**Kick-off: passive arm support exoskeleton**

We supply contractors and workshops from a safety equipment catalogue. Fitters, painters and grinders who work with raised arms tire in the shoulders, and our customers ask for a body-worn arm support that needs no charging. We plan 300 a year, in small lots. Factory cost should stay under 600 euro, and there is no large tooling budget.

**Support**
- Peak lift of 30 N at each upper arm, which is 3 kg of arm and tool.
- The wearer can turn it down to 20 N or less without tools, whatever the other settings.
- With the arm hanging, no more than 12 N may push it up.
- The load must not rest on the shoulders or spine.

**Movement and fit**
- At least 130 degrees of arm raise, starting from a hanging arm.
- At least 75 degrees of turn outward from straight ahead.
- One size for wearers of 1.65 to 1.85 m, over work clothes.
- Total mass under 3.2 kg.
- On ladders and scaffolds things catch: nothing fixed to the trunk may stand out more than 60 mm from the clothing at the wearer's sides.

**Use and safety**
- About 1,000 raises a shift, in sweat, rain and grinding dust, without lubrication.
- One person puts it on and takes it off alone, with the lift held back safely meanwhile.
- If a support slips off an arm, it must come to rest without breaking.
- Whatever touches the arm comes off for washing.
- Worn lifting elements are changed in ten minutes with hand tools.
- Fasteners are metric ISO or DIN types that customers can buy locally.

The designer's answer:

## What 30 N at the arm means

The cuff sits about 270 mm from a pivot near the shoulder, so 30 N needs 30 × 0.27 = 8.1 N m. The same mechanism must almost let go when the arm hangs. With 1,000 raises a shift, fatigue and dry bearings matter more than one hard pull.

## Where the load goes, and what lifts it

| Choice | Taken | Rejected, and why |
|---|---|---|
| Load path | A strut from hip to shoulder on each side | A frame on the back: two 30 N loads about 0.4 m ahead of it put 24 N m into frame and belt |
| Foot | Bought M6 rod end on one stud | Two crossed hinges: milled forks and more bushes on each side |
| Energy | Latex cord loop | Steel extension spring: the element must go from 110 mm to about 390 mm, far beyond what a spring of that free length usually gives |
| Force setting | Lead screw that moves the cord's anchor | A set of cords: the wearer would need tools and spares |
| Cuff | Rolled sheet | Moulded shell: a 9,000 euro mould over 600 cuffs adds 15 euro each in the first year |

A lever rocks on the strut's head. Its front carries the cuff; the cord pulls its tail down toward a collar low on the strut. The cord's force therefore stays within strut and lever. The hip carries the arm load and the mechanism's weight, about 42 N a side.

## Getting the lift curve

The cord gives 0.44 N/mm from a free length of 110 mm between the shackles' crowns. The tail is a separate piece, hinged 33 mm above the lift pivot and held by a turnbuckle, which sets it from 0 to 30 degrees.

- Carriage out, tail at 30 degrees: 84.2 N × 112 mm = 9.4 N m at the peak. With the arm rod at its longest, 280 mm, that is 33.7 N, of which the weight of cuff and lever takes an estimated 2 N.
- Carriage in, tail still at 30 degrees: 68.2 N × 69 mm = 4.7 N m, or 18.1 N at the shortest rod, 260 mm.
- Arm hanging, 17 degrees off the strut, carriage out, tail at 0 degrees: the cord lies on a round saddle at the back of the head, which keeps it from passing over centre. 111 N × 23 mm = 2.6 N m, about 10 N.

The M8 screw has a lead angle of about 3 degrees, so it holds itself. Its price is 63 mm of travel at 1.25 mm a turn: 51 turns from end to end.

## A thin leg that bends at every raise

The foot cannot carry a moment, so a side force there balances the lift. At the longest strut setting, 9.4 N m / 0.42 m = 22 N. At the swivel, 106 mm up, that bends the 6 mm leg rod with 2.4 N m; over 21.2 mm³ this is about 112 MPa. If the right strut tether alone holds the strut, 299 mm up, it is 31 N and 157 MPa. The bending repeats at every raise, so the rod is alloy steel.

A slit clamp on the rod sets the strut from 360 to 420 mm without steps. The strut turns on the clamp's journal, and a guide on the rod's end runs inside the 10 × 1 mm tube.

The arm rod is a solid 10 mm bar. At its longest it holds the cuff's axis 202 mm out from the block: 33.7 × 202 / 98.2 = 69 MPa. Three holes in the block set its length in 10 mm steps.

## Pivots, stops and parking

Two 4 mm side plates stand 21.8 mm apart and straddle the 19.6 mm head and tail. Flanged polymer bushes fill the rest, with 0.2 mm of end play. They run dry at about 4.4 MPa, most of it from the arm's sideways offset. Two tapped dowels through the rod block line up both plates' pivot holes.

A hanging arm stores up to ½ × 0.44 × 276² = 17 J in the cord. A rubber sector meets a lever that slips free; an estimated 10 J reaches it and squeezes it by about 23 degrees. A rubber cord stops the low end.

For putting on and taking off, a flat bolt slides in front of a step in the outer side plate and holds the lever at 45 degrees. The cord presses step against bolt, so it comes free only when the arm is pushed down.

## Hip, harness and cuff

The foot's stud is clinched into a 32 × 76 mm plate behind the belt's stiffener. Its nut clamps metal to metal, and the 8 mm foam, pressed to 6 mm there, runs unbroken between plate and hip. Two padded belt halves overlap at the back. Main straps cross in an acetal hub; webbing tethers keep the struts near the back.

The cuff turns all round on two acetal bushes. Its pad is held by hook-and-loop tape and comes off for washing.

## Materials and processes at 300 a year

| Pieces | Material | Process, and what it asks of the shape |
|---|---|---|
| Covers, linings, bindings, straps | Fabric | Laser cut, which seals webbing; flat blanks, sewn |
| Pads | Foam, 8 mm | Steel-rule die; one thickness |
| Belt stiffeners | ABS, 1 mm | Laser, bent hot |
| Hub | Acetal, 3 mm | Laser; slots tumbled smooth |
| Cuff shell, backing plate | Aluminium 5052-H32, 2 mm | Laser; the shell is rolled |
| Side plate, park bolt | Aluminium 6061-T6, 4 mm | Laser; the plate's pivot holes reamed in a jig |
| Head, rod block, tail, cuff block | Aluminium 6061-T6 | Milled; 3.5 mm radii in inner corners |
| Turnbuckle, thumb wheel, ear spacer, cuff boss | Aluminium 6061-T6 | Turned |
| Collar, height clamp, plate dowels | Aluminium 7075-T6 | Turned; the clamp is then slit |
| Strut tube, arm rod | Aluminium 7075-T6 | Sawn, cross-drilled |
| Leg rod; lead screw | 42CrMo4; stainless 304 | Turned |
| Carriage; leg guide and cuff bush | Acetal | Milled; turned |
| Stop buffer; top buffer | Rubber | Cut from cord; laser cut from sheet |

The arms' made hardware serves left and right alike, which doubles each lot.

Rod ends, the other bushes, shackles, latex loops, buckles, knobs and fastening screws are bought. There are no cables or hoses.

## Assembly and service

Belt and harness are sewn first. Each strut, head and lever is built on the bench, then goes on its hip stud with one lock nut. The cord, its two shackle bows and the nylon sleeve are tied together as a pack; two screw pins fit it with the lever raised. The sleeve takes the rubbing on the saddle and catches a snapped cord. Inspect it and renew it with the cord.

## Check against the brief

The model that follows doesn't have the stiffer cord, the turnbuckle's stop, the softer top buffer or stouter strut tube, the pad's tongue and the wider cuff shell yet; they, the tethers' shares, the open tests, the costing and the buyer's answers on the fasteners and the two weak spots hold up its release.

| Target | Verdict |
|---|---|
| 30 N peak | Not shown: at the longest rod the cord gives 33.7 N, less about 2 N for the weight of cuff and lever, which leaves about 32 N, little room for the cord's tolerance, its set and friction. Missed with the tail at 15 degrees: 8.8 N m / 0.28 m = 31.5 N, which leaves 29.5 N. A stiffer cord has to be worked out within the two limits below, and the lift measured at the cuff. With the tail at 30 degrees, a cord of 0.4 N/mm would give 30.6 N, less the same 2 N, and miss by about 1.4 N |
| 20 N or less when turned down | Met: 18.1 N at worst, from which the weight of cuff and lever takes about 2 N |
| 12 N or less, arm hanging | Missed with the tail set low: about 10 N at 17 degrees off the strut, but 16 N at 30 degrees with the tail at 0; raising the tail to 15 degrees lays the cord on the saddle there too: 114 N × 23 mm = 2.6 N m, about 10 N. The turnbuckle needs a stop at 15 degrees; its form has to be worked out, with the room that the raised tail and the cord then need |
| Shoulders and spine unloaded | The weight goes to the hips; the tethers still pull on the harness, with the shortest strut by 9.4 / 0.36 = 26 N if they held it at the lift axis. They hold it lower: the right strut tether alone, 239 mm up, would take 39 N. Their shares have to be worked out, and the pull tested |
| 130 degrees of raise | Met: at least 135, from an arm that hangs 17 to 30 degrees off the strut to the stop at 165 |
| 75 degrees outward | Laid out for 85; tethers and the wearer's back end it, to be tested |
| 1.65 to 1.85 m | To be tested on wearers, with the wider cuff |
| 3.2 kg | Estimated 2.5 kg; to be weighed |
| 60 mm at the sides | Met for what is fixed to the belt: the stud's tip is 52 mm from the clothing; the struts swing further out with the arms |
| 1,000 raises a shift; sweat, rain, dust | To be tested, cord and sleeve above all |
| Putting on alone, lift held | Park bolts hold both levers; to be tried |
| Slip from an arm | Not shown: 10 J over 23 degrees is 25 N m on average, about 50 N m at the peak. With the foot held, the strut tube takes 44 N m of that below the head; over 58 mm³ this is about 760 MPa, and 7075-T6 yields at about 500. A softer stop or a stouter tube has to be worked out, then tested |
| Washable arm contact | Missed in part: the pad peels off, but the strap over the arm and its tab are sewn to the cuff. A washable tongue on the pad must keep them, ring and hook off the arm; its shape and fastening have to be worked out, and its fit is to be tried |
| Ten-minute change | To be tested |
| ISO or DIN fasteners | Missed in part: the foot's clinch stud, the tapped dowels and the shackles are not standard types; the other screws and nuts are. The foot's large washer is an ISO 7093 one, 18 mm, because 20 mm is not a standard size for M6. Question to the buyer: may we supply the other three as spares? |
| 600 euro | Not costed |

Two weak spots stay open. With the strut leaning 20 degrees back and the tail at 15 degrees, a level arm gets only about 26 N at the longest rod: 99 N × 79 mm / 280 mm = 28 N, less 2 N of weight. The full range of the thumb wheel is slow. The buyer must say whether both will do. The cuff has 87 mm between its pad's faces, which may pinch a thick arm in a winter sleeve. This I don't accept: the shell must be wider, to fit thick arms measured in such sleeves, which puts more load on the pivot bushes.

design.py (build123d, millimetres) builds the pieces and their assembly, and ends with product, the parts list, where each made piece names the folder of its shop programs. Its other words: bodies: what moves as one, the first standing still; joins: how the copies of a body hold; joints: a tree, each at 0 in the pose drawn; stops: copies that meet at the end of a range; couples: gears, screws, belts and cables; springs: their two ends; order: each copy with the way it comes from, and how far; show: about six seconds of the product at work; stands: false if it is held, hung or bolted down; mounted: what a wall, door or bench holds; slings: cloth or cord fast to two bodies; bends: pressed aside as the other moves; yearly: how many are made in a year; spec: the ratings, loads, sizes and flows of such a product; tools: tool points with their payload. Part 1 of 3:

FILE: design.py
"""Passive arm support exoskeleton, as worn: a hip belt, a harness, and on each side a strut, a lever, a cuff and an elastic.
The wearer faces +y; the lower edge of the belt's front lies at about z = 0."""
import math
from bisect import bisect
from collections import namedtuple
from itertools import cycle

from build123d import *


LEFT, RIGHT = -1, 1
SIDES = (LEFT, RIGHT)
EDGE = 0.5  # broken edges and lead-ins
PLAY = 0.2  # end play of the hinges
CLEAR = {3: 3.2, 4: 4.5, 5: 5.3, 6: 6.6}  # clearance holes
PITCH = {3: 0.5, 4: 0.7, 5: 0.8, 6: 1, 8: 1.25}
RUNNING = 0.04  # off a shaft that turns in a reamed hole
PRESS = SLIP = 0.02  # off the reamed hole that holds a dowel, and onto the one that goes over it
INNER_R = 3.5  # milled inside corners

BELT = Pos(0, -2, 12) * Rot(-8, 0, 0)
HUB = Pos(8, -175, 309) * Rot(0, 7, 0) * Rot(112, 0, 0)
CHEST = Pos(75, -202, 496) * Rot(0, 13, 0) * Rot(8, 0, 11)
Pose = namedtuple("Pose", "tilt lean swivel lift cuff")
POSE = {LEFT: Pose(31, 6.5, 120, 96, -15), RIGHT: Pose(43, 1, 58, 60, -10)}
LIFT_LOW, LIFT_PARKED, LIFT_HIGH = 15, 45, 165  # a hanging arm needs 17
SWIVEL = (-15, 85)  # outward from straight ahead

# Foot: a high-misalignment rod end, M6, on a flush clinch stud through the belt; head, reach and thread as in ISO 12240-4. Its two spacers are drawn with the ball
FOOT_BACK, FOOT_UP = 20, 63
FOOT_BOLT, FOOT_BOLT_L = 6, 45
FOOT_WASHER_D, FOOT_WASHER_T = 18, 1.5  # nominally 1.6; ISO 7093 allows 1.4 to 1.8
FOOT_NECK_D, FOOT_BALL_W = 8, 24
FOOT_OUT, FOOT_SWING, FOOT_TURN = (-20, 30), (12, 68), (-20, 20)  # outward, which the belt limits inward; back; about the strut
RodEnd = namedtuple("RodEnd", "bore head width ball reach thread")
FOOT_END = RodEnd(6, 20, 6, 14.3, 30, 12)
FOOT_SHANK_D, FOOT_HEX_AF, FOOT_HEX_L = 10, 11, 5
BACKING_W, BACKING_H, BACKING_T, BACKING_R = 32, 76, 2, 8

# Strut: the tube swivels on a leg rod, and stands on a slit clamp that sets it from 360 to 420 mm. The thin rod bears 112 MPa at each lift, so it is of alloy steel
STRUT_L = 390  # ball to lift axis
LEG_D, LEG_L, LEG_THREAD_L = 6, 122, 18
LEG_Z = FOOT_END.reach - FOOT_END.thread + 1
GUIDE_D, GUIDE_L, GUIDE_THREAD, GUIDE_STUD_L = 7.7, 10, 4, 10
RELIEF_W = 1.5
TUBE_D, TUBE_WALL, SOCKET_D = 10, 1, 10.1
COLLAR_Z, COLLAR_D, COLLAR_H, COLLAR_BORE, COLLAR_SOCKET, COLLAR_SEAT, COLLAR_EYE_Z = 77, 20, 23, 6.5, 9, 7, 10.5
COLLAR_SET, COLLAR_SET_L, DOG_D, DOG_L = 4, 6, 2.5, 1.25  # its dog point stands in a hole of the tube, and clocks the eye to the head
EYE_THREAD, EYE_L, EYE_D, EYE_W = 6, 20, 14, 7  # swing bolt DIN 444
COLLAR_HOLES = ((180, COLLAR_EYE_Z, EYE_THREAD), (0, COLLAR_H - COLLAR_SOCKET / 2, COLLAR_SET))  # angle, height, thread
EYE_OUT = EYE_L + LEG_D / 2 + 1
Bush = namedtuple("Bush", "bore outside length flange")
LEG_BUSH, PIVOT_BUSH, FLANGE_T = Bush(8, 10, 5.5, 15), Bush(8, 10, 7.5, 15), 1
CLAMP_D, CLAMP_H, CLAMP_SLIT, CLAMP_JOURNAL_L = 16, 9, 1, 7.5
CLAMP_SCREW, CLAMP_SCREW_L, CLAMP_SCREW_AT, CLAMP_HEAD_D = 3, 8, (5.3, 3, -CLAMP_H / 2), 6
SNAP_WIRE, SNAP_GAP, SNAP_GROOVE_D, SNAP_GROOVE_R = 0.8, 2, 7.2, 0.5  # snap ring DIN 7993 A8
SNAP_Z = LEG_BUSH.length + PLAY + SNAP_WIRE / 2

# Lever: x toward the cuff, y up, z along the lift axis; shoulder screws to ISO 7379
SHOULDER_D, SHOULDER_L, SHOULDER_THREAD, SHOULDER_NECK_L, SHOULDER_THREAD_L = 8, 30, 6, 2.6, 11
PLATE_T = 4
GAP = SHOULDER_L - 2 * PLATE_T - PLAY
BODY_T = GAP - 2 * FLANGE_T - PLAY  # head, tail and carriage
ROD_UP, REACH = 33, 270
PIVOTS = ((0, 0), (0, ROD_UP))  # the lift axis and the tail's pin
PLATE_BOSS_R, PLATE_HALF, PLATE_NECK, PLATE_R = 13, 16.5, 22, 5
EAR, EAR_R, EAR_FOOT = (68, 61), 10, 50
BLOCK_REAR, BLOCK_FRONT, BLOCK_HALF = 14, 78, 15
PLATE_SCREW, PLATE_SCREW_L = 4, 14
PLATE_SCREWS = [(x, ROD_UP + y) for x in (23, 72) for y in (-10, 10)]
DOWELS, DOWEL_D, DOWEL_L, DOWEL_LEAD = PLATE_SCREWS[::3], 6, 28, 0.3  # through the block into both plates, and tapped for two of each plate's screws
TOE_FROM, TOE_TO, TOE_R, TOE_KNEE = 45, 70, 11, 25  # the block's stop toe
POCKET_X, POCKET_L, POCKET_H, POCKET_DEEP = 47.5, 38, 24, 4.5  # lightens the block
ROD_START, ROD_OVER = 28, 10
ROD_LOCK_X, ROD_STEP, ROD_LOCK, ROD_LOCK_L = 46, 10, 4, 30  # three holes in the block set the arm's length
ROD_L, ROD_LOCK_PLACES = REACH + ROD_OVER - ROD_START, [ROD_LOCK_X + k * ROD_STEP for k in (-1, 0, 1)]
ROD_SET_X, ROD_SET, ROD_SET_L = 64, 5, 10

# Head
HEAD_RIM_R, HEAD_R, HEAD_DOWN, HEAD_FRONT, HEAD_CUT = 10, 20.5, 50, 11, 8
HEAD_SOCKET, HEAD_CORNER_R, HEAD_EDGE_R, SADDLE_R = 35, 2, 1.5, 8
BUFFER_D, BUFFER_L, BUFFER_AT, BUFFER_SUNK, BUFFER_SQUEEZE = 5, 18, 16.5, 1.3, 0.6
TOP_BUFFER_IN, TOP_BUFFER_OUT, TOP_BUFFER_T, TOP_BUFFER_ANGLE = 10.5, 21, 15, 66  # it gives 23 degrees, and takes the 10 J of a lever that slips from the hanging arm
KNOB_AT, KNOB_D, KNOB_H, KNOB_HUB_D, KNOB_HUB_H, KNOB_LOBES = (0, -36), 25, 16, 12, 8, 7  # star knob DIN 6336
KNOB_THREAD, KNOB_STUD_L, KNOB_INSERT_D, KNOB_INSERT_L, WAVE_T = 5, 25, 6, 10, 0.5
PARK_PIN_AT, PARK_PIN_D, PARK_PIN_L = (0, -23), 5, 24
PARK_W, PARK_TOOTH_W, PARK_TOOTH_L, PARK_GRIP_W, PARK_GRIP_L, PARK_TRAVEL = 16, 6, 3.5, 24, 8, 5  # the bolt under the knob
PARK_RELIEF_R, PARK_RELIEF_TO = 9.5, 10  # its notch in the side plate
STRAP_SCREW_AT, STRAP_SCREW, STRAP_SCREW_L, STRAP_WASHER_D, STRAP_WASHER_T = (-12, -37), 5, 12, 15, 1
TUBE_Z = COLLAR_Z + COLLAR_H - COLLAR_SOCKET
TUBE_L = STRUT_L - HEAD_DOWN + HEAD_SOCKET - TUBE_Z

# Tail: from its own pin, along -x
TAIL_ANGLE = 9
TAIL_BOSS_R, TAIL_STEP, TAIL_L, TAIL_LUG_T, TAIL_LUG_DOWN, TAIL_CORNER_R = 11, 48, 145, 11, 6, 8
BEAM_LOW, BEAM_TOP, TAIL_SLOPE_FOOT = 15, 38, 17
TAIL_EAR = (-36, 29)
FORK_W, FORK_FLOOR, FORK_END = 8.1, 19, 47
CHANNEL_W, CHANNEL_DEEP, CHANNEL_LAND = 15, 21, 2
ROOT_POCKET, ROOT_FLOOR = (-12, -36), 8
LEAD_Y, LEAD_D, LEAD_NOSE_D, LEAD_NOSE_L, LEAD_SEAT, LEAD_SEAT_D = 4, 8, 6, 8, 8, 10
LUG_BUSH, NOSE_BUSH = Bush(LEAD_D, LEAD_SEAT_D, 10, 0), Bush(LEAD_NOSE_D, LEAD_SEAT_D, 6, 0)
CLIP_GROOVE_D, CLIP_D, CLIP_T, CLIP_GROOVE_W = 6, 12, 0.7, 0.8  # E-clip DIN 6799
WHEEL_D, WHEEL_T, WHEEL_HUB_D, WHEEL_HUB_L, WHEEL_SET, WHEEL_SET_L = 24, 6, 16, 8, 4, 4
WHEEL_AT = TAIL_L + PLAY / 2
LEAD_FROM, LEAD_TO = TAIL_STEP - LEAD_NOSE_L + 1, WHEEL_AT + WHEEL_HUB_L + WHEEL_T
CLIP_AT = TAIL_L - TAIL_LUG_T - PLAY / 2 - CLIP_T
CARRIAGE_L, CARRIAGE_DOWN, CARRIAGE_LUG_W, CARRIAGE_LUG_R, CARRIAGE_PIN = 22, 9, 9, 7, 18
CARRIAGE_AT, CARRIAGE_PLAY = 120, 0.4

# Turnbuckle: rod ends to ISO 12240-4, M5, right and left hand; it sets the tail from 0 to 30 degrees
LINK_END, LINK_BALL_W = RodEnd(5, 18, 6, 11.11, 33, 20), 8
BARREL_AF, BARREL_L, BARREL_BEVEL, BARREL_BORE, BARREL_TAP_L = 12, 55, 2, 4.2, 20
SPACER_D, SPACER_L = 8, (GAP - LINK_BALL_W) / 2
EAR_BOLT_L, FORK_BOLT_L = 40, 30

# Elastic: a loop of latex cord between two D shackles, in a loose sleeve that keeps it off the metal and catches it if it snaps
SHACKLE_WIRE, SHACKLE_W, SHACKLE_REACH, SHACKLE_EYE_D, SHACKLE_HOLE = 5, 10, 32, 12, 6
CORD_FREE, CORD_RATE = 110, 0.44  # between the shackles' crowns, and N/mm of both strands
CORD_D = 6  # 8 mm cord, thinned by its stretch
CORD_ASIDE = 128
SLEEVE_BORE, SLEEVE_T, SLEEVE_L = 36, 0.6, 460  # one cut length for both sides: with the arm down it is nearly smooth, and never taut
HEM_FROM, HEM_W, HEM_GAP, HEM_GRIP = 11, 6, 2, 0.1  # from the shackle's crown; the hot-cut end lies tight on both legs
TIE_W, TIE_T, TIE_HEAD, TIE_NIP = 2.5, 1, (3.5, 4.5, 4.5), 0.3  # a cable tie binds each hem to its shackle, and sinks so far into the cloth
BUNCH_L, PLEATS, PLEAT_DEEP, PLEAT_L = 12, 7, 2, 26  # the cloth swells out of each hem in pleats
SLEEVE_STEP, SLEEVE_RUN, SLEEVE_POINTS, WRINKLE_W = 3, 3, 32, 4.5
SLEEVE_ROWS = {LEFT: [(0, -15, 14, -16, 16), (14, -17, 16, -18, 18), (38, -19, 18, -17, 22), (58, -18, 18, -18, 17), (100, -19, 18, -15, 20), (134, -19, 18, -19, 14), (172, -15, 18, -21, 17),
                      (205, -18, 22, -15, 17), (240, -14, 18, -19, 18), (258, -19, 20, -19, 20), (278, -19, 21, -19, 19)],
               RIGHT: [(0, -15, 16, -17, 14), (36, -19, 20, -23, 10), (58, -18, 21, -20, 11), (108, -19, 17, -21, 15), (145, -16, 22, -21, 12), (170, -20, 24, -17, 9), (240, -21, 20, -14, 12),
                       (278, -21, 19, -14, 15), (305, -18, 19, -19, 13), (336, -16, 17, -17, 14)]}
WRINKLES = {LEFT: [(9, 270, 170, -10, 4), (21, 200, 150, 15, 5), (33, 290, 170, 0, 5), (45, 250, 130, -10, 4), (58, 80, 120, 25, 4), (74, 340, 80, 30, 3), (97, 280, 140, 10, 5), (106, 90, 110, -30, 4),
                   (119, 210, 90, -25, 4), (142, 280, 130, -40, 6), (160, 100, 120, 30, 4), (186, 330, 80, 35, 3), (203, 120, 110, -20, 4), (223, 310, 110, 20, 4), (241, 250, 160, -15, 4),
                   (256, 320, 140, 25, 5), (268, 200, 160, 10, 4)],
            RIGHT: [(10, 0, 170, -20, 3), (24, 60, 160, 15, 3), (42, 170, 120, -20, 4), (60, 340, 130, -15, 4), (88, 110, 100, 40, 4), (114, 0, 110, 10, 4), (140, 250, 100, -35, 3), (158, 40, 110, 30, 3),
                    (196, 170, 100, 45, 4), (222, 340, 90, -45, 3), (256, 150, 100, -35, 4), (282, 350, 110, 20, 3), (308, 60, 150, -15, 3), (323, 330, 170, 15, 3)]}

# Cuff: x along the arm, y toward the arm from the block's face, z up
CUFF_BLOCK_W, CUFF_BLOCK_L, CUFF_ROD_IN = 22, 32, 21
CUFF_SCREW, CUFF_SCREW_L, BOSS_SCREW_L = 5, 25, 12
BOSS_D, BOSS_FLANGE_D, BOSS_FLANGE_T, BOSS_PLAY = 12, 24, 2, 0.1
SHELL_T, SHELL_R, SHELL_DOWN, SHELL_UP, SHELL_END = 2, 48, 84, 21, -22
CUFF_BUSH = Bush(BOSS_D + BOSS_PLAY, 14, FLANGE_T + (SHELL_T - PLAY) / 2, CUFF_BLOCK_W)  # one from each side of the shell
BOSS_L = SHELL_T + 2 * FLANGE_T + PLAY
SHELL_SPAN, SHELL_BAR, SHELL_SLOT = 107, 4, 3
# Oval blanks: the width under the arm; then for the outer and the inner end its width, the length of its taper, and the radii at the end and where the taper starts
Oval = namedtuple("Oval", "width outer inner")
SHELL_OVAL, CUFF_OVAL = Oval(132, (56, 96, 30, 150), (64, 56, 30, 60)), Oval(158, (96, 84, 64, 200), (84, 72, 52, 120))
CUFF_PAD_OVER, CUFF_PAD_TOP, CUFF_PAD_TURN = -2, (15, 31), (20, 16)
CUFF_TAB_RISE, CUFF_TAB_FLAT, CUFF_STRAP_TURN, CUFF_STRAP_LAP = 23.5, 16, (10, 8), 19
CUFF_RING_AT, CUFF_RING_SLOPE = (30, 0, 29), 14
CUFF_STRAP_FLAT, CUFF_STRAP_END = 18, [(32, 20, 12), (54, 24, 12), (66, 2)]  # the loose end arches over the arm: from the hook's bar, up, radius
PAD_TAPE_FROM, PAD_TAPE_STEP, PAD_TAPE_END = 6, 4, (24, 2)  # under the shell, from its middle; the rear one's loose end, out and down
RING_WIRE, RING_L, HOOK_W, HOOK_T, HOOK_AT, HOOK_LIP = 3, 15, 18, 2, -4, 3

# Cloth, foam and webbing
WEB, NARROW, WIDE, WEB_T = 30, 25, 50, 1
CLOTH_T, FOAM_T, STIFFENER_T, STIFFENER_IN, BINDING_W = 1, 8, 1, 6, 9
TIGHT, SNUG, EASY, BEND_SHARE = 1.5, 3, 150, 0.36  # least radius of a strap and of a doubled one, the largest, and the share of a run that one bend takes
NEUTRAL = ((1, 0.38), (3, 0.43), (math.inf, 0.5))  # the neutral fibre, by radius over thickness
ZONE_OVER, LOFT_STEP = 0.2, 10
LAYER = WEB_T + 0.1  # from one layer of a strap to the next
BELT_H, BELT_SIDE, BELT_CORNER = 118, 167, 24
BELT_FLANK = [(76, -119), (125, -108, 70), (BELT_SIDE, -48, 90), (BELT_SIDE, 52, 34), (124, 94, 60)]  # across, back, radius
BELT_PLAN = {LEFT: [*BELT_FLANK, (82, 112, 100), (12, 124, 100), (-48, 124)], RIGHT: [*BELT_FLANK, (66, 111.5, 100), (-5, 111.5)]}
BELT_TAPER = [(30, 40), (48, 59)]  # above and below the middle, at the first two way points
KEEPER_W, TAIL_LOOP_W, PATCH_W, PATCH_FROM, PATCH_ANGLE = 54, 16, 58, 30, 26
SEAM_W, SEAM_DEEP, QUILT_FROM, QUILT_TO, QUILT_HALF = 1.2, 0.25, 256, 432, 48  # the cross that quilts the belt's back, along the blank
ROLL_AT, ROLL_R, ROLL_STEP, ROLL_CORNERS = 28, 13, 0.6, 10
HUB_D, HUB_T, HUB_CROSS, HUB_SLOT_AT, HUB_SIDE_SLOTS, HUB_SLOT_W, HUB_LEAD = 120, 3, 30, 48, (36, 48), 6, 6
PAD_FRONT = [(144, 150, -208), (114, 202, -150), (86, 214, -76), (93, 176, 4)]
PAD_PLAN = {LEFT: [*PAD_FRONT, (98, 114, 52), (98, 54, 56), (94, 6, 34), (78, 0, -54)],  # one pad, as it lies on each shoulder
            RIGHT: [*PAD_FRONT, (100, 113, 50), (102, 53, 55), (93, 5, 35), (56, 12, -46)]}
PAD_FACES = {0: (7, 7, -1), 1: (4, 9, 0), 2: (0, 11, 1)}  # the pad sweeps out under the arm; from the chest on it is straight, like the strap on it
PAD_WIDTHS, PAD_CORNER, PAD_LEAD = [50, 54, 60, 68, 74, 74, 74, 68], 18, 8
LOCK_BAR, LOCK_GRIP, LOCK_BACK, LOCK_FRONT, LOCK_RAIL, LOCK_H = (4, 3.2), 12, 11, 28, 3, 6
TAB_LAPS = {WEB: 35, NARROW: 32}  # from the bar to both ends
LOCK_STANDING, RIB_LOCK_OUT = 28, 16
# Straight webbing, cut off the roll to the same length for left and right; what the wearer doesn't need lies doubled back at the lock
MAIN_L, FRONT_L, STRUT_TETHER_L, RIB_L, BACK_L = 950, 350, 345, 650, 370
HEAD_TETHER_L = {LEFT: 385, RIGHT: 355}  # the left one has the longer free end
CHEST_L, WAIST_L, BELT_TAB_L = {LEFT: 160, RIGHT: 135}, 210, 118  # the right waist and chest straps and the tab end in sewn loops
REAR_LOCK_AT, FRONT_LOCK_AT = (25, 46, 32), (36, 51, 72)  # on the belt: along its run, up, angle
CHEST_LAP, RIB_LAP, NECK_ALONG, FRONT_ALONG = (46, 0, -95), (26, 0, 150), 30, 24  # on the pad: along its run, outward, angle
SHOULDER_LOCK_AT, SHOULDER_LOCK_TURN = (47, 25), 126  # from the neck strap, on which its tab is sewn
CHEST_BUCKLE_AT = CHEST * Pos(-6, 201, -32) * Rot(-65, 0, 180)
NECK_TURN, FRONT_TURN = {LEFT: -81, RIGHT: -65}, {LEFT: 233, RIGHT: 206}
BLADE_POINTS = {LEFT: [(-32, 48, -10)], RIGHT: []}  # these two from the hub's middle
WAIST_POINTS = {LEFT: [(31, -55, -12), (100, -106, 2)], RIGHT: [(-35, -61, -7), (-88, -129, 9)]}
FLANK_POINTS = {LEFT: [(-175, 16, 174)], RIGHT: [(152, 10, 186)]}
RIB_POINTS, RIB_LEAD = {LEFT: [(-92, -147, 328)], RIGHT: [(162, -66, 292), (144, -118, 295)]}, {LEFT: 8, RIGHT: 23}
HEAD_POINTS = {LEFT: [(-102, -136, 423), (-76, -142, 447)], RIGHT: [(176, -152, 382), (194, -142, 427)]}
HEAD_LAP, HEAD_TURN = 15, {LEFT: -10, RIGHT: -105}  # the lap to each side of the screw, and its angle to the strut
HEAD_TAIL = {LEFT: [(-50, -28), (-23, -16, 10), (-HEAD_LAP, 0, 4)], RIGHT: [(-30, 0)]}  # the free end: from the screw, off the head's face, radius
TETHER_POINTS = {LEFT: [], RIGHT: [(116, -164, 299)]}
TETHER_Z, TETHER_TURN = {LEFT: 297, RIGHT: 269}, {LEFT: -5, RIGHT: 2}
TETHER_LEAD, TETHER_LAP, TETHER_SLIDE, TETHER_GRIP = 12, 58, 31, 0.2
SLIDE_L, SLIDE_T, SLIDE_RAMP, PLUG_GAP = 22, 3, (2.2, 5.6), 7.5  # the ramp: where the strap leaves the slide's middle bar, and where it is down again
Buckle = namedtuple("Buckle", "strap width height length socket slot bar wall ring")
BELT_BUCKLE, CHEST_BUCKLE = Buckle(WIDE, 57, 10, 78, 51, 4.6, 5, 1.8, 9), Buckle(NARROW, 31, 8, 49, 31, 3.5, 3.2, 1.4, 6)

# Fasteners, by thread. A screw without a lock nut, jam nut or wave washer takes thread locker
BUTTON = {4: (7.6, 2.2, 2.5), 5: (9.5, 2.75, 3), 6: (10.5, 3.3, 4)}  # ISO 7380: head, height, key
NUT = {5: (8, 4.7, 2.5, 6.2), 6: (10, 5.2, 3, 7)}  # across flats; heights of ISO 4032, ISO 4035 and ISO 7040
WASHER = {5: (5.3, 10, 1), 6: (6.4, 12, 1.6)}  # ISO 7089
SUNK = {5: (11.2, 3.1, 3)}  # ISO 10642: head, height, key
CAP = {3: (5.5, 3, 2.5)}  # ISO 4762: head, height, key
STAND, HANG = (Align.CENTER, Align.CENTER, Align.MIN), (Align.CENTER, Align.CENTER, Align.MAX)


# ---------------------------------------------------------------- cloth, foam and webbing: a flat blank and its bends

def at(frame, x=0, y=0, z=0):
    return (frame * Pos(x, y, z)).position


def on(frame, points, radius=TIGHT):
    """Way points (x, z) or (x, z, radius) of a strap whose width lies along the frame's y."""
    spots = [at(frame, p[0], 0, p[1]) for p in points]
    faces = [(b - a).cross(frame.y_axis.direction).normalized() for a, b in zip(spots, spots[1:])]
    return [(spot, face, p[2] if len(p) > 2 else radius) for spot, face, p in zip(spots, [*faces, None], points)]


def free(frame, *points):
    """Way points in the open, where a strap curves as widely as it can."""
    return [(at(frame, *p), None, None) for p in points]


def carried(face, way, next_way):
    """A strap's face after it has turned from one way to the next. Webbing folds about a line across it, and never bends in its own plane."""
    turn = (next_way - way).normalized()
    return turn * (2 * face.dot(turn)) - face


class Route:
    """The way of a strap or pad: flat runs between way points, joined by round bends.
    Each row is a way point, the face of the run that starts there (None: it follows from the run before) and the bend's radius."""

    def __init__(self, *groups, width=WEB, least=TIGHT):
        rows = [row for group in groups for row in group]
        self.points, self.laps = [row[0] for row in rows], [row[1] for row in rows[:-1]]
        self.lay()
        laid = [k for k, face in enumerate(self.laps) if face is not None]
        for first, last in zip(laid, laid[1:]):
            if last > first + 1:
                self.settle(min(first + 2, last - 1), last)
        self.radii = [row[2] or max(self.widest(k, width), least) for k, row in enumerate(rows)]
        self.rows = list(zip(self.points, self.faces, self.radii))

    def lay(self):
        self.lengths = [(b - a).length for a, b in zip(self.points, self.points[1:])]
        self.ways, self.faces = [(b - a).normalized() for a, b in zip(self.points, self.points[1:])], []
        for k, (lap, way) in enumerate(zip(self.laps, self.ways)):
            self.faces.append(carried(self.faces[-1], self.ways[k - 1], way) if lap is None else (lap - way * lap.dot(way)).normalized())

    def settle(self, k, lap):
        """A way point gives a little sideways, until the strap comes to lie flat on the next lap."""
        start, aside = self.points[k], self.left(k - 1)

        def twist(shift):
            self.points[k] = start + aside * shift
            self.lay()
            return carried(self.faces[lap - 1], self.ways[lap - 1], self.ways[lap]).dot(self.left(lap))

        shift = 0
        while abs(miss := twist(shift)) > 1e-9:
            shift -= miss * 0.001 / (twist(shift + 0.001) - miss)

    def left(self, run):
        return self.faces[run].cross(self.ways[run])

    def fold(self, k):
        """The axis (pointing left) and the angle (positive away from the face) of the bend at a way point."""
        if k in (0, len(self.ways)):
            return self.left(max(k - 1, 0)), 0
        axis = self.faces[k - 1].cross(self.faces[k])
        if axis.length < 1e-6:
            return (self.left(k - 1) + self.left(k)).normalized(), 0
        sign = math.copysign(1, axis.dot(self.left(k)))
        return axis.normalized() * sign, sign * math.atan2(axis.length, self.faces[k - 1].dot(self.faces[k]))

    def slant(self, k, run):
        """The bend's axis as seen on a neighbouring run: along it and across it."""
        axis = self.fold(k)[0]
        return axis.dot(self.ways[run]), axis.dot(self.left(run))

    def widest(self, k, width):
        """The largest radius at a way point that leaves a flat on both its runs."""
        angle = abs(self.fold(k)[1])
        if not angle:
            return EASY
        reach = []
        for run in (k - 1, k):
            (a, b), (c, d) = self.slant(run, run), self.slant(run + 1, run)
            reach.append(BEND_SHARE * (self.lengths[run] - abs(a / b - c / d) * width / 2) * self.slant(k, run)[1])
        return min(EASY, int(min(reach) / math.tan(angle / 2)))

    def frame(self, run, along=0, lift=0):
        """A place on a run, with x along it and z out of its face."""
        return Location(Plane(self.points[run] + self.ways[run] * along + self.faces[run] * lift, self.ways[run], self.faces[run]))

    def lying(self, first, start, last, stop, lift):
        """Way points for a strap that lies on this route, from a place on one run to a place on another."""
        rows = [(self.frame(first, start, lift).position, self.faces[first], TIGHT)]
        step = 1 if last >= first else -1

        def in_line(spot, run, across):
            return spot - across * ((spot - rows[-1][0]).dot(self.left(run)) / across.dot(self.left(run)))

        for run in range(first + step, last + step, step):
            k, before, after = max(run, run - step), self.faces[run - step], self.faces[run]
            corner, (axis, angle) = self.points[k] + (before + after) * (lift / (1 + before.dot(after))), self.fold(k)
            rows.append((in_line(corner, run - step, axis), after, self.radii[k] + math.copysign(1, angle) * lift))
        return rows + [(in_line(self.frame(last, stop, lift).position, last, self.left(last)), None, TIGHT)]


Bend = namedtuple("Bend", "start axis angle radius k length")  # in the flat: where it starts, its axis, radians, inner radius, neutral fibre, allowance


class Strip:
    """A layer of one thickness along a route, built from its flat blank, whose underside starts at the origin along x.
    width: one for all, or one for each way point, each a number or (left, right) of the route; lift: from the route to the underside."""

    def __init__(self, route, width, thick=WEB_T, lift=-WEB_T / 2):
        self.route, self.width, self.thick, self.place = route, width, thick, route.frame(0, 0, lift)
        halves = [Vector(*w) if isinstance(w, tuple) else Vector(w / 2, w / 2) for w in (width if isinstance(width, list) else [width] * len(route.points))]
        here, way = Vector(0, 0), Vector(1, 0)
        self.lines, self.bends, self.runs = [(here, Vector(0, 1), 1, halves[0])], [], []  # lines across the blank; bends[i] lies between lines i and i + 1
        for k in range(1, len(route.points)):
            self.runs.append(Location(here, math.degrees(math.atan2(way.Y, way.X))))
            angle, (cos, sin) = route.fold(k)[1], route.slant(k, k - 1)
            tangent = route.radii[k] * math.tan(abs(angle) / 2)
            axis = way * cos + Vector(-way.Y, way.X) * sin
            ahead = Vector(axis.Y, -axis.X)
            here += way * (route.lengths[k - 1] - tangent / sin)
            self.lines.append((here, axis, sin, halves[k] + (halves[k - 1] - halves[k]) * (tangent / sin / route.lengths[k - 1])))
            self.bends.append(None)
            if k == len(route.ways):
                break
            next_cos, next_sin = route.slant(k, k)
            way = axis * next_cos + ahead * next_sin
            if angle:
                radius = route.radii[k] + (lift if angle > 0 else -lift - thick)
                fibre = next(share for most, share in NEUTRAL if radius <= most * thick + 1e-6)
                self.bends.append(Bend(here, axis, angle, radius, fibre, abs(angle) * (radius + fibre * thick)))
                here += ahead * self.bends[-1].length + axis * (tangent * (cos / sin + next_cos / next_sin))
                self.lines.append((here, axis, next_sin, halves[k] + (halves[k + 1] - halves[k]) * (tangent / next_sin / route.lengths[k])))
                here -= way * (tangent / next_sin)

    def edges(self, inset=0):
        """The left and right end of each line across the blank."""
        ends = [[c + axis * ((half.X - inset) / sin), c - axis * ((half.Y - inset) / sin)] for c, axis, sin, half in self.lines]
        for k, near in ((0, 1), (-1, -2)):
            ends[k] = [p + (q - p).normalized() * inset for p, q in zip(ends[k], ends[near])]
        return ends

    def outline(self, corner=0, inset=0):
        """The blank's outline, with rounded corners at its ends."""
        ends = self.edges(inset)
        with BuildSketch() as blank:
            Polygon(*[right for _, right in ends], *[left for left, _ in reversed(ends)], align=None)
            if corner:
                fillet([blank.vertices().sort_by_distance(p)[0] for p in (*ends[0], *ends[-1])], corner)
        return blank.sketch

    def fold(self, blank=None, seams=()):
        """The blank as worn. Each seam is a narrow face on it, whose thread draws the outer side in."""
        self.blank, self.seams = self.outline() if blank is None else blank, seams
        with BuildPart() as worn:
            add(self.zones(self.blank, 0, self.thick))
            for seam in seams:
                add(self.zones(seam, self.thick - SEAM_DEEP, 2 * self.thick), mode=Mode.SUBTRACT)
        return worn.part

    def zones(self, shape, bottom, top):
        """A shape on the blank, between two heights: its flats are extruded and its bends swept round their axes."""
        ends, place, zones = self.edges(-ZONE_OVER), Location(), []
        for (a, b), (c, d), bend in zip(ends, ends[1:], self.bends):
            patch = shape & Face(Wire.make_polygon([b, d, c, a]))
            faces = patch.faces() if patch else []
            if bend is None:
                zones += [place * Pos(0, 0, bottom) * Solid.extrude(face, (0, 0, top - bottom)) for face in faces]
                continue
            hinge = Axis(bend.start + Vector(0, 0, -bend.radius if bend.angle > 0 else bend.radius + self.thick), bend.axis)
            zones += [place * self.bent(face, bend, hinge, bottom, top) for face in faces]
            place *= Pos(hinge.position) * Location((0, 0, 0), bend.axis, math.degrees(bend.angle)) * Pos(-hinge.position - Vector(bend.axis.Y, -bend.axis.X) * bend.length)
        return zones

    def bent(self, face, bend, hinge, bottom, top):
        """One patch of the blank, laid round its bend."""
        corners = [Vector(v) - bend.start for v in face.vertices()]
        corners.sort(key=lambda p: p.cross(bend.axis).Z)
        first, last = (sorted(p.dot(bend.axis) for p in pair) for pair in (corners[:2], corners[-2:]))
        curved = bool(face.edges().filter_by(GeomType.CIRCLE))

        def sides(share):
            if not curved or share in (0, 1):
                return [a + (b - a) * share for a, b in zip(first, last)]
            middle, far = bend.start + Vector(bend.axis.Y, -bend.axis.X) * bend.length * share, bend.axis * self.blank.bounding_box().diagonal
            return sorted((Vector(v) - middle).dot(bend.axis) for v in (face & Edge.make_line(middle - far, middle + far)).vertices())

        def section(share):
            low, high = (bend.start + Vector(0, 0, bottom) + bend.axis * reach for reach in sides(share))
            up = Vector(0, 0, top - bottom)
            return Wire.make_polygon([low, high, high + up, low + up]).rotate(hinge, math.degrees(bend.angle) * share)

        if math.dist(first, last) < 1e-6 and not curved:
            return Solid.revolve(Face(section(0 if bend.angle > 0 else 1)), abs(math.degrees(bend.angle)), hinge)
        steps = max(3, math.ceil(abs(math.degrees(bend.angle)) / LOFT_STEP)) * (3 if curved else 1)
        return Solid.make_loft([section(k / steps) for k in range(steps + 1)])


# ---------------------------------------------------------------- machined pieces

def polar(radius, degrees):
    return Vector(radius, 0).rotate(Axis.Z, degrees)


def nearest(sketch, *spots):
    return [sketch.vertices().sort_by_distance(Vector(spot))[0] for spot in spots]


def flat_edges(part):
    """The edges of a plate's two faces."""
    faces = part.faces().filter_by(Plane.XY).group_by(Axis.Z)
    return [edge for face in (*faces[0], *faces[-1]) for edge in face.edges()]


def turned(*outline):
    """A piece turned about z from its outline of (radius, z)."""
    with BuildPart() as piece:
        with BuildSketch(Plane.XZ):
            Polygon(*outline, align=None)
        revolve(axis=Axis.Z)
    return piece.part


def core(thread):
    """The radius just under a thread's root: its relief, and where its chamfer starts."""
    return round(thread / 2 - 0.65 * PITCH[thread], 1)


def make_backing_plate():
    with BuildPart() as plate:
        with BuildSketch():
            RectangleRounded(BACKING_W, BACKING_H, BACKING_R)
            Circle(FOOT_BOLT / 2, mode=Mode.SUBTRACT)
        extrude(amount=BACKING_T)
    return plate.part


def make_leg_rod():
    """From the foot up: thread, plain shaft, and a stud for the guide."""
    r, stud, top = LEG_D / 2, GUIDE_THREAD / 2, LEG_L + GUIDE_STUD_L
    return turned((0, 0), (core(LEG_D), 0), (r, r - core(LEG_D)), (r, LEG_L), (core(GUIDE_THREAD), LEG_L), (core(GUIDE_THREAD), LEG_L + RELIEF_W),
                  (stud, LEG_L + RELIEF_W), (stud, top - EDGE), (stud - EDGE, top), (0, top))


def make_leg_guide():
    with BuildPart() as guide:
        Cylinder(GUIDE_D / 2, GUIDE_L, align=STAND)
        chamfer(guide.edges().group_by(Axis.Z)[-1], EDGE)
        Cylinder(GUIDE_THREAD / 2, GUIDE_L, align=STAND, mode=Mode.SUBTRACT)
    return guide.part


def make_anchor_collar():
    """Takes the tube above and the swivel's bush below; the set screw is in front, the elastic's eye behind."""
    with BuildPart() as collar:
        Cylinder(COLLAR_D / 2, COLLAR_H, align=STAND)
        Cylinder(COLLAR_BORE / 2, COLLAR_H, align=STAND, mode=Mode.SUBTRACT)
        Cylinder(LEG_BUSH.outside / 2, COLLAR_SEAT, align=STAND, mode=Mode.SUBTRACT)
        with Locations((0, 0, COLLAR_H)):
            Cylinder(SOCKET_D / 2, COLLAR_SOCKET, align=HANG, mode=Mode.SUBTRACT)
        chamfer(flat_edges(collar.part), EDGE)
        for angle, z, thread in COLLAR_HOLES:
            with Locations(Plane((0, 0, z), z_dir=polar(1, angle))):
                Cylinder(thread / 2, COLLAR_D, align=STAND, mode=Mode.SUBTRACT)
    return collar.part


def make_height_clamp():
    """A slit collar on the leg rod. The swivel's bush turns on its journal and stands on its face at z = 0; a snap ring keeps the strut on."""
    r, journal, bore = CLAMP_D / 2, (LEG_BUSH.bore - RUNNING) / 2, (LEG_D + SLIP) / 2
    with BuildPart() as clamp:
        with BuildSketch(Plane.XZ):
            Polygon((bore + EDGE, -CLAMP_H), (r - EDGE, -CLAMP_H), (r, EDGE - CLAMP_H), (r, -EDGE), (r - EDGE, 0), (journal, 0), (journal, CLAMP_JOURNAL_L - EDGE),
                    (journal - EDGE, CLAMP_JOURNAL_L), (bore, CLAMP_JOURNAL_L), (bore, EDGE - CLAMP_H), align=None)
            with Locations((SNAP_GROOVE_D / 2 + SNAP_GROOVE_R, SNAP_Z)):
                Circle(SNAP_GROOVE_R, mode=Mode.SUBTRACT)
        revolve(axis=Axis.Z)
        Box(CLAMP_D, CLAMP_SLIT, 3 * CLAMP_H, align=(Align.MIN, Align.CENTER, Align.CENTER), mode=Mode.SUBTRACT)
        with Locations(Plane(CLAMP_SCREW_AT, z_dir=(0, 1, 0))):
            Cylinder(CLAMP_HEAD_D / 2, r, align=STAND, mode=Mode.SUBTRACT)
            CounterBoreHole(CLAMP_SCREW / 2, CLEAR[CLAMP_SCREW] / 2, CLAMP_SCREW_AT[1], CLAMP_D)
    return clamp.part


TUBE_HOLES = [STRUT_L + y - TUBE_Z for _, y in (KNOB_AT, PARK_PIN_AT)]


def make_strut_tube():
    """The knob's stud and the park pin cross it in the head, on the axis about which it is bent."""
    with BuildPart() as tube:
        with BuildSketch():
            Circle(TUBE_D / 2)
            Circle(TUBE_D / 2 - TUBE_WALL, mode=Mode.SUBTRACT)
        extrude(amount=TUBE_L)
        with Locations(*[Plane((0, 0, z), z_dir=(0, 1, 0)) for z in TUBE_HOLES]):
            Hole((PARK_PIN_D + PLAY) / 2)
        with Locations(Plane((TUBE_D / 2, 0, COLLAR_SOCKET / 2), z_dir=(1, 0, 0))):
            Hole((DOG_D + PLAY) / 2, TUBE_D / 2)
    return tube.part


BUFFER_HALF, BUFFER_SINK = (math.degrees(math.asin(size / BUFFER_AT)) for size in (BUFFER_D / 2, BUFFER_SUNK))
HORN, LEDGE = TOE_FROM + LIFT_LOW - 90 - BUFFER_HALF + BUFFER_SINK, TOE_TO + TOP_BUFFER_ANGLE + LIFT_HIGH - 90  # the head's two radial stop faces
BUFFER_SEAT, TOP_BUFFER_SEAT = polar(BUFFER_AT, HORN - BUFFER_SINK), polar(BUFFER_AT, TOE_TO - BUFFER_SINK)


def head_outline():
    """A round boss on the stem that takes the tube. The block's toe comes down on the horn in front, the top buffer on the ledge behind.
    With the arm down the elastic lies on the round saddle behind the ledge, which keeps it from passing over centre."""
    saddle, throat = polar(-HEAD_R / math.cos(math.radians(LEDGE)), LEDGE), -math.degrees(math.acos(HEAD_FRONT / HEAD_R))
    foot = [(-HEAD_R, HEAD_CUT - HEAD_DOWN), (HEAD_CUT - HEAD_R, -HEAD_DOWN), (HEAD_FRONT, -HEAD_DOWN)]
    with BuildSketch() as outline:
        with BuildLine():
            rim, horn = CenterArc((0, 0), HEAD_RIM_R, HORN, LEDGE - HORN), CenterArc((0, 0), HEAD_R, throat, HORN - throat)
            Polyline(rim @ 1, saddle, *foot, horn @ 0)
            Line(horn @ 1, rim @ 0)
        make_face()
        fillet(nearest(outline, rim @ 0, rim @ 1, horn @ 0), INNER_R)
        fillet(nearest(outline, saddle), SADDLE_R)
        fillet(nearest(outline, horn @ 1, *foot), HEAD_CORNER_R)
    return outline.sketch


def make_strut_head():
    with BuildPart() as head:
        extrude(head_outline(), amount=BODY_T / 2, both=True)
        fillet(flat_edges(head.part), HEAD_EDGE_R)
        with Locations(Plane.XY.offset(BODY_T / 2), Plane.YX.offset(BODY_T / 2)):
            CounterSinkHole(PIVOT_BUSH.outside / 2, PIVOT_BUSH.outside / 2 + EDGE, BODY_T, 90)
        for place, d in ((BUFFER_SEAT, BUFFER_D - BUFFER_SQUEEZE), (KNOB_AT, KNOB_THREAD), (PARK_PIN_AT, PARK_PIN_D - PRESS), (STRAP_SCREW_AT, STRAP_SCREW)):
            with Locations(place):
                Hole(d / 2)
        with Locations(Plane.XZ.offset(HEAD_DOWN)):
            CounterSinkHole(SOCKET_D / 2, SOCKET_D / 2 + EDGE, HEAD_SOCKET, 90)
    return head.part


def make_stop_buffer():
    with BuildPart() as buffer:
        Cylinder(BUFFER_D / 2, BUFFER_L)
    return buffer.part


def top_buffer_outline():
    """A sector round the head's boss, behind the block's toe, into which its bead is pressed."""
    end = TOE_TO + TOP_BUFFER_ANGLE
    with BuildSketch() as outline:
        with BuildLine():
            inner, outer = (CenterArc((0, 0), r, TOE_TO, TOP_BUFFER_ANGLE) for r in (TOP_BUFFER_IN, TOP_BUFFER_OUT))
            Line(inner @ 0, outer @ 0)
            Line(inner @ 1, outer @ 1)
        make_face()
        fillet(nearest(outline, polar(TOP_BUFFER_IN, end)), INNER_R)
        fillet(nearest(outline, polar(TOP_BUFFER_OUT, end)), 1)
        with Locations(TOP_BUFFER_SEAT):
            Circle(BUFFER_D / 2)
    return outline.sketch


def make_top_buffer():
    with BuildPart() as buffer:
        extrude(top_buffer_outline(), amount=TOP_BUFFER_T, dir=(0, 0, 1))
    return buffer.part


def park_bolt_outline():
    """Drawn back, in the head's frame. Slid up with the arm down, its tooth stands before the side plate's step and holds the lever for putting on and taking off."""
    tip = -PARK_RELIEF_R - EDGE - PARK_TRAVEL
    half = [(PARK_TOOTH_W / 2, tip), (PARK_TOOTH_W / 2, tip - PARK_TOOTH_L), (PARK_W / 2, tip - PARK_TOOTH_L), (PARK_W / 2, -HEAD_DOWN), (PARK_GRIP_W / 2, -HEAD_DOWN),
            (PARK_GRIP_W / 2, -HEAD_DOWN - PARK_GRIP_L)]
    with BuildSketch() as outline:
        Polygon(*reversed(half), *[(-x, y) for x, y in half], align=None)
        fillet(outline.vertices().filter_by(lambda corner: abs(corner.X) > PARK_TOOTH_W), 1.5)
        fillet(nearest(outline, *[(side * x, y) for side in SIDES for x, y in half[:2]]), EDGE)
        with Locations(*[(x, y - PARK_TRAVEL / 2) for x, y in (PARK_PIN_AT, KNOB_AT)]):
            SlotCenterToCenter(PARK_TRAVEL, PARK_PIN_D + PLAY, rotation=90, mode=Mode.SUBTRACT)
    return outline.sketch


def make_park_bolt():
    with BuildPart() as bolt:
        extrude(park_bolt_outline(), amount=PLATE_T, dir=(0, 0, 1))
    return bolt.part


def plate_outline():
    """Under the lift axis the boss steps in, and gives the park bolt room from the parked angle down."""
    low, high, front = ROD_UP - PLATE_HALF, ROD_UP + PLATE_HALF, EAR[0] + EAR_R
    shoulder, ear = polar(PLATE_BOSS_R, 110) + Vector(0, ROD_UP), polar(EAR_R, 145) + Vector(EAR)
    step_out, step_in = (-LIFT_PARKED - math.degrees(math.asin(PARK_TOOTH_W / 2 / r)) for r in (PLATE_BOSS_R, PARK_RELIEF_R))
    with BuildSketch() as outline:
        with BuildLine():
            relief = CenterArc((0, 0), PARK_RELIEF_R, step_in, PARK_RELIEF_TO - step_in)
            Polyline(relief @ 1, (PLATE_NECK, low), (front, low), (front, EAR[1]))
            CenterArc(EAR, EAR_R, 0, 145)
            Polyline(ear, (EAR_FOOT, high), (PLATE_NECK / 3, high), shoulder)
            CenterArc((0, ROD_UP), PLATE_BOSS_R, 110, 70)
            Line((-PLATE_BOSS_R, ROD_UP), (-PLATE_BOSS_R, 0))
            boss = CenterArc((0, 0), PLATE_BOSS_R, 180, 180 + step_out)
            Line(boss @ 1, relief @ 0)
        make_face()
        fillet(nearest(outline, relief @ 1, (PLATE_NECK, low), (EAR_FOOT, high), (PLATE_NECK / 3, high)), PLATE_R)
        fillet(nearest(outline, (front, low)), 2)
        fillet(nearest(outline, relief @ 0), EDGE)
    return outline.sketch


def make_side_plate():
    """The pivots and the dowels' holes are reamed in one jig, so any two plates line up on a block."""
    with BuildPart() as plate:
        extrude(plate_outline(), amount=PLATE_T, dir=(0, 0, 1))
        with Locations(*[Plane((*pivot, z), z_dir=(0, 0, up)) for pivot in PIVOTS for z, up in ((PLATE_T, 1), (0, -1))]):
            CounterSinkHole(SHOULDER_D / 2, SHOULDER_D / 2 + EDGE, PLATE_T, 90)
        with Locations(EAR):
            Hole(CLEAR[LINK_END.bore] / 2)
        with Locations(*PLATE_SCREWS):
            Hole(CLEAR[PLATE_SCREW] / 2)
        with Locations(*DOWELS):
            Hole((DOWEL_D + SLIP) / 2)
    return plate.part


def block_outline():
    """The toe lies between two radial faces: the front one meets the head's buffer, the rear one carries the top buffer."""
    low, high = ROD_UP - BLOCK_HALF, ROD_UP + BLOCK_HALF
    under, knee = polar(low / math.sin(math.radians(TOE_FROM)), TOE_FROM), (BLOCK_REAR, TOE_KNEE)
    toe = [polar(TOP_BUFFER_OUT + 2 * EDGE, TOE_TO), polar(TOE_R, TOE_TO), polar(TOE_R, TOE_FROM)]
    with BuildSketch() as outline:
        Polygon((BLOCK_FRONT, low), (BLOCK_FRONT, high), (BLOCK_REAR, high), knee, *toe, under, align=None)
        fillet(nearest(outline, under, knee), 2 * INNER_R)
        fillet(nearest(outline, (BLOCK_FRONT, low), (BLOCK_FRONT, high), (BLOCK_REAR, high), *toe), 1)
    return outline.sketch


def block_pocket():
    with BuildSketch() as pocket:
        with Locations((POCKET_X, ROD_UP)):
            RectangleRounded(POCKET_L, POCKET_H, INNER_R)
    return pocket.sketch


def make_rod_block():
    with BuildPart() as block:
        extrude(block_outline(), amount=GAP / 2, both=True)
        chamfer(flat_edges(block.part), EDGE)
        with Locations(*PLATE_SCREWS):
            Hole(PLATE_SCREW / 2)
        with Locations(*[(*dowel, GAP / 2) for dowel in DOWELS]):
            CounterSinkHole((DOWEL_D - PRESS) / 2, (DOWEL_D + EDGE) / 2, GAP, 90)
        with Locations(TOP_BUFFER_SEAT):
            Hole((BUFFER_D - BUFFER_SQUEEZE) / 2)
        with BuildSketch(Plane.XY.offset(GAP / 2), Plane.XY.offset(POCKET_DEEP - GAP / 2)):
            add(block_pocket())
        extrude(amount=-POCKET_DEEP, mode=Mode.SUBTRACT)
        with Locations(Plane((BLOCK_FRONT, ROD_UP, 0), z_dir=(1, 0, 0))):
            CounterSinkHole(SOCKET_D / 2, SOCKET_D / 2 + EDGE, BLOCK_FRONT, 90)
        with Locations(*[Plane((x, ROD_UP - BLOCK_HALF, 0), z_dir=(0, -1, 0)) for x in ROD_LOCK_PLACES]):
            CounterBoreHole(ROD_LOCK / 2, CLEAR[ROD_LOCK] / 2, BLOCK_HALF, 2 * BLOCK_HALF)
        with Locations(Plane((ROD_SET_X, ROD_UP - BLOCK_HALF, 0), z_dir=(0, -1, 0))):
            Hole(ROD_SET / 2, BLOCK_HALF)
    return block.part


def make_plate_dowel():
    with BuildPart() as dowel:
        Cylinder(DOWEL_D / 2, DOWEL_L, align=STAND)
        chamfer(flat_edges(dowel.part), DOWEL_LEAD)
        Hole(PLATE_SCREW / 2)
    return dowel.part


def make_arm_rod():
    """Solid, along z from its rear end; the lock screw's hole lies deep in the block, where the rod is bent least, and square to the cuff's."""
    with BuildPart() as rod:
        Cylinder(TUBE_D / 2, ROD_L, align=STAND)
        with Locations(Plane((0, 0, ROD_LOCK_X - ROD_START), z_dir=(0, 1, 0))):
            Hole((ROD_LOCK + PLAY) / 2)
        with Locations(Plane((0, 0, REACH - ROD_START), z_dir=(1, 0, 0))):
            Hole((CUFF_SCREW + PLAY) / 2)
    return rod.part


def tail_outline():
    lug, ear_r = TAIL_LUG_T - TAIL_L, BEAM_TOP - TAIL_EAR[1]
    with BuildSketch() as outline:
        with BuildLine():
            boss = CenterArc((0, 0), TAIL_BOSS_R, -90, 180)
            ear = CenterArc(TAIL_EAR, ear_r, 25, 65)
            Polyline(boss @ 1, (-TAIL_SLOPE_FOOT, TAIL_BOSS_R), ear @ 0)
            Polyline(ear @ 1, (-TAIL_L, BEAM_TOP), (-TAIL_L, -TAIL_LUG_DOWN), (lug, -TAIL_LUG_DOWN), (lug, BEAM_LOW), (-TAIL_STEP, BEAM_LOW), (-TAIL_STEP, -TAIL_BOSS_R), boss @ 0)
        make_face()
        fillet(nearest(outline, (-TAIL_L, BEAM_TOP), (-TAIL_SLOPE_FOOT, TAIL_BOSS_R)), TAIL_CORNER_R)
        fillet(nearest(outline, (lug, BEAM_LOW), (-TAIL_STEP, BEAM_LOW)), INNER_R)
        fillet(nearest(outline, (-TAIL_L, -TAIL_LUG_DOWN), (lug, -TAIL_LUG_DOWN), (-TAIL_STEP, -TAIL_BOSS_R)), 1.5)
    return outline.sketch


CHANNEL = (-TAIL_STEP - INNER_R - CHANNEL_LAND, TAIL_LUG_T - TAIL_L + INNER_R + CHANNEL_LAND)
HOLLOWS = ((*CHANNEL, CHANNEL_W, BEAM_LOW + CHANNEL_DEEP), (*ROOT_POCKET, CHANNEL_W, ROOT_FLOOR))
FORK = (-TAIL_BOSS_R, -FORK_END, FORK_W, FORK_FLOOR)


def tail_slot(front, rear, width, floor):
    with BuildSketch(Plane.XZ.offset(-floor)) as slot:
        with Locations(((front + rear) / 2, 0)):
            SlotOverall(front - rear, width)
    return slot.sketch


def make_lever_tail():
    with BuildPart() as tail:
        extrude(tail_outline(), amount=BODY_T / 2, both=True)
        Hole(PIVOT_BUSH.outside / 2)
        chamfer(flat_edges(tail.part), EDGE)
        with Locations(TAIL_EAR):
            Hole(CLEAR[LINK_END.bore] / 2)
        extrude(tail_slot(*FORK), amount=-BEAM_TOP, mode=Mode.SUBTRACT)  # the fork for the turnbuckle's eye
        for hollow in HOLLOWS:  # beam and root are open below
            extrude(tail_slot(*hollow), amount=2 * BEAM_TOP, mode=Mode.SUBTRACT)
        with Locations(Plane((-TAIL_L, LEAD_Y, 0), z_dir=(-1, 0, 0))):  # one bore through the lug into the step, for the lead screw's two bushes
            CounterSinkHole(LEAD_SEAT_D / 2, LEAD_SEAT_D / 2 + EDGE, TAIL_L - TAIL_STEP + LEAD_SEAT, 90)
    return tail.part


LEAD_GROOVE = CLIP_AT + CLIP_T - CLIP_GROOVE_W - LEAD_FROM


def make_lead_screw():
    """From its nose: the thread, the clip's groove, and the journal that carries the wheel."""
    r, nose, journal, top = LEAD_D / 2, (LEAD_NOSE_D - RUNNING) / 2, (LEAD_D - RUNNING) / 2, LEAD_TO - LEAD_FROM
    with BuildPart() as screw:
        with BuildSketch(Plane.XZ):
            Polygon((0, 0), (nose - EDGE, 0), (nose, EDGE), (nose, LEAD_NOSE_L), (r, LEAD_NOSE_L + r - nose), (r, LEAD_GROOVE), (journal, LEAD_GROOVE), (journal, top - EDGE),
                    (journal - EDGE, top), (0, top), align=None)
            with Locations((CLIP_GROOVE_D / 2, LEAD_GROOVE)):
                Rectangle(r, CLIP_GROOVE_W, align=Align.MIN, mode=Mode.SUBTRACT)
        revolve(axis=Axis.Z)
    return screw.part


def make_thumb_wheel():
    with BuildPart() as wheel:
        Cylinder(WHEEL_HUB_D / 2, WHEEL_HUB_L, align=STAND)
        with Locations((0, 0, WHEEL_HUB_L)):
            Cylinder(WHEEL_D / 2, WHEEL_T, align=STAND)  # knurled
        Hole(LEAD_D / 2)
        chamfer(flat_edges(wheel.part), EDGE)
        with Locations(Plane((0, 0, WHEEL_HUB_L / 2), z_dir=(1, 0, 0))):
            Cylinder(WHEEL_SET / 2, WHEEL_D, align=STAND, mode=Mode.SUBTRACT)
    return wheel.part

def carriage_outline():
    half, top = CARRIAGE_L / 2, BEAM_LOW - LEAD_Y - CARRIAGE_PLAY
    with BuildSketch() as outline:
        with BuildLine():
            nose = CenterArc((0, -CARRIAGE_PIN), CARRIAGE_LUG_R, 205, 130)
            Polyline(nose @ 1, (half, -CARRIAGE_DOWN), (half, top), (-half, top), (-half, -CARRIAGE_DOWN), nose @ 0)
        make_face()
        fillet(nearest(outline, (half, top), (-half, top)), INNER_R)
    return outline.sketch


def make_carriage():
    """The lead screw's nut. Its flat top under the beam keeps it from turning, and the shackle straddles its lug."""
    with BuildPart() as carriage:
        extrude(carriage_outline(), amount=BODY_T / 2, both=True)
        with Locations(*[(0, -CARRIAGE_DOWN, side * (CARRIAGE_LUG_W + BODY_T) / 2) for side in SIDES]):
            Box(2 * CARRIAGE_L, 2 * CARRIAGE_PIN, BODY_T, align=(Align.CENTER, Align.MAX, Align.CENTER), mode=Mode.SUBTRACT)
        with Locations((0, -CARRIAGE_PIN)):
            Hole(SHACKLE_HOLE / 2)
        with Locations(Plane.YZ):
            Hole(LEAD_D / 2)
    return carriage.part


def make_turnbuckle():
    """Tapped right hand at the top and left hand at the bottom."""
    with BuildPart() as barrel:
        with BuildSketch():
            RegularPolygon(BARREL_AF / 2, 6, major_radius=False)
        extrude(amount=BARREL_L)
        flat, out = BARREL_AF / 2 - EDGE, BARREL_BEVEL
        add(turned((0, 0), (flat, 0), (flat + out, out), (flat + out, BARREL_L - out), (flat, BARREL_L), (0, BARREL_L)), mode=Mode.INTERSECT)
        Hole(BARREL_BORE / 2)
        with Locations(Plane.XY.offset(BARREL_L), -Plane.XY):
            Cylinder(LINK_END.bore / 2, BARREL_TAP_L, align=HANG, mode=Mode.SUBTRACT)
    return barrel.part


def make_ear_spacer():
    with BuildPart() as spacer:
        Cylinder(SPACER_D / 2, SPACER_L, align=STAND)
        Hole(CLEAR[LINK_END.bore] / 2)
    return spacer.part


def cuff_block_outline():
    with BuildSketch() as outline:
        RectangleRounded(CUFF_BLOCK_W, CUFF_BLOCK_W, 2)
    return outline.sketch


def make_cuff_block():
    """The rod runs along x, the cuff's axis along z; the boss stands on the face at z = 0."""
    with BuildPart() as block:
        extrude(cuff_block_outline(), amount=CUFF_BLOCK_L)
        chamfer(flat_edges(block.part), EDGE)
        with Locations((0, 0, CUFF_BLOCK_L)):
            CounterBoreHole(CUFF_SCREW / 2, CLEAR[CUFF_SCREW] / 2, CUFF_BLOCK_L - CUFF_ROD_IN)
        with Locations(Plane((0, 0, CUFF_ROD_IN), z_dir=(1, 0, 0))):
            Hole(SOCKET_D / 2)
    return block.part


def make_cuff_boss():
    """A flanged sleeve, countersunk from the flange; the shell turns all round on it, between two bushes."""
    r, bore, sink, top, rim = BOSS_D / 2, CLEAR[CUFF_SCREW] / 2, SUNK[CUFF_SCREW][0] / 2, BOSS_L + BOSS_FLANGE_T, BOSS_FLANGE_D / 2
    return turned((bore, 0), (r - EDGE / 2, 0), (r, EDGE / 2), (r, BOSS_L), (rim, BOSS_L), (rim, top - 2 * EDGE), (rim - 2 * EDGE, top), (sink, top), (bore, top - sink + bore))


def make_cuff_bush():
    bore, outside, length, flange = CUFF_BUSH
    return turned((bore / 2, 0), (flange / 2, 0), (flange / 2, FLANGE_T), (outside / 2, FLANGE_T), (outside / 2, length), (bore / 2, length))


def make_hub():
    with BuildPart() as hub:
        with BuildSketch():
            Circle(HUB_D / 2)
            for angle, reach in [(90 + s * HUB_CROSS + turn, HUB_SLOT_AT) for s in SIDES for turn in (0, 180)] + [(turn, r) for turn in (0, 180) for r in HUB_SIDE_SLOTS]:
                with Locations(Location(polar(reach, angle), angle)):
                    RectangleRounded(HUB_SLOT_W, WEB + 2, 1, mode=Mode.SUBTRACT)
        extrude(amount=HUB_T)
    return hub.part


# ---------------------------------------------------------------- bought pieces

def hexagon(flats, plane=Plane.XY):
    with BuildSketch(plane) as section:
        RegularPolygon(flats / 2, 6, major_radius=False)
    return section.sketch


def shank(thread, length):
    """A screw's outline from under its head to the axis at its tip."""
    tip = min(0.12 * thread, 0.6)
    return [(thread / 2, 0), (thread / 2, tip - length), (thread / 2 - tip, -length), (0, -length)]


def button_screw(thread, length):
    head, height, key = BUTTON[thread]
    with BuildPart() as screw:
        with BuildSketch(Plane.XZ):
            with BuildLine():
                Polyline((head / 2, 0.15 * height), (head / 2, 0), *shank(thread, length), (0, height), (0.62 * key, height))
                RadiusArc((0.62 * key, height), (head / 2, 0.15 * height), 0.6 * head)
            make_face()
        revolve(axis=Axis.Z)
        extrude(hexagon(key, Plane.XY.offset(height)), amount=-0.6 * height, mode=Mode.SUBTRACT)
    return screw.part


def sunk_screw(thread, length):
    head, height, key = SUNK[thread]
    with BuildPart() as screw:
        add(turned((0, 0), (head / 2, 0), (thread / 2, -height), *shank(thread, length)[1:]))
        extrude(hexagon(key), amount=-0.6 * height, mode=Mode.SUBTRACT)
    return screw.part


def cap_screw(thread, length):
    head, height, key = CAP[thread]
    with BuildPart() as screw:
        add(turned((0, height), (head / 2 - 0.25, height), (head / 2, 0.9 * height), (head / 2, 0), *shank(thread, length)))
        extrude(hexagon(key, Plane.XY.offset(height)), amount=-0.55 * height, mode=Mode.SUBTRACT)
    return screw.part


def make_foot_bolt():
    """A clinch stud, whose head is pressed flush into the backing plate."""
    return turned((0, 0), *[(r, -z) for r, z in shank(FOOT_BOLT, FOOT_BOLT_L)])


def set_screw(thread, length):
    with BuildPart() as screw:
        add(turned((0, 0), *shank(thread, length)))
        extrude(hexagon(thread / 2), amount=-0.39 * length, mode=Mode.SUBTRACT)
    return screw.part


def make_collar_set_screw():
    r, shoulder = COLLAR_SET / 2, DOG_L - COLLAR_SET_L
    with BuildPart() as screw:
        add(turned((0, 0), (r, 0), (r, shoulder), (DOG_D / 2, shoulder), (DOG_D / 2, -COLLAR_SET_L), (0, -COLLAR_SET_L)))
        extrude(hexagon(r), amount=-0.39 * COLLAR_SET_L, mode=Mode.SUBTRACT)
    return screw.part


def nut(thread, height, collar=0):
    flats = NUT[thread][0]
    with BuildPart() as piece:
        extrude(hexagon(flats), amount=height)
        bevel = 0.062 * flats
        add(turned((0, 0), (flats / 2, 0), (0.578 * flats, bevel), (0.578 * flats, height - bevel), (flats / 2, height), (0, height)), mode=Mode.INTERSECT)
        if collar:
            with Locations((0, 0, height)):
                Cone(0.47 * flats, 0.4 * flats, collar - height, align=STAND)
        Hole(thread / 2)
    return piece.part


def thin_nut(thread):
    return nut(thread, NUT[thread][2])


def lock_nut(thread):
    return nut(thread, NUT[thread][1], NUT[thread][3])


def washer(bore, outside, thick):
    with BuildPart() as piece:
        Cylinder(outside / 2, thick, align=STAND)
        Hole(bore / 2)
    return piece.part


def flanged_bush(bush):
    """Its bore is E10 once it is pressed in."""
    low, bore = FLANGE_T - bush.length, (bush.bore + RUNNING) / 2
    return turned((bore, low), (bush.outside / 2 - 0.3, low), (bush.outside / 2, low + EDGE), (bush.outside / 2, 0), (bush.flange / 2, 0), (bush.flange / 2, FLANGE_T),
                  (bore + 0.3, FLANGE_T), (bore, FLANGE_T - 0.3))
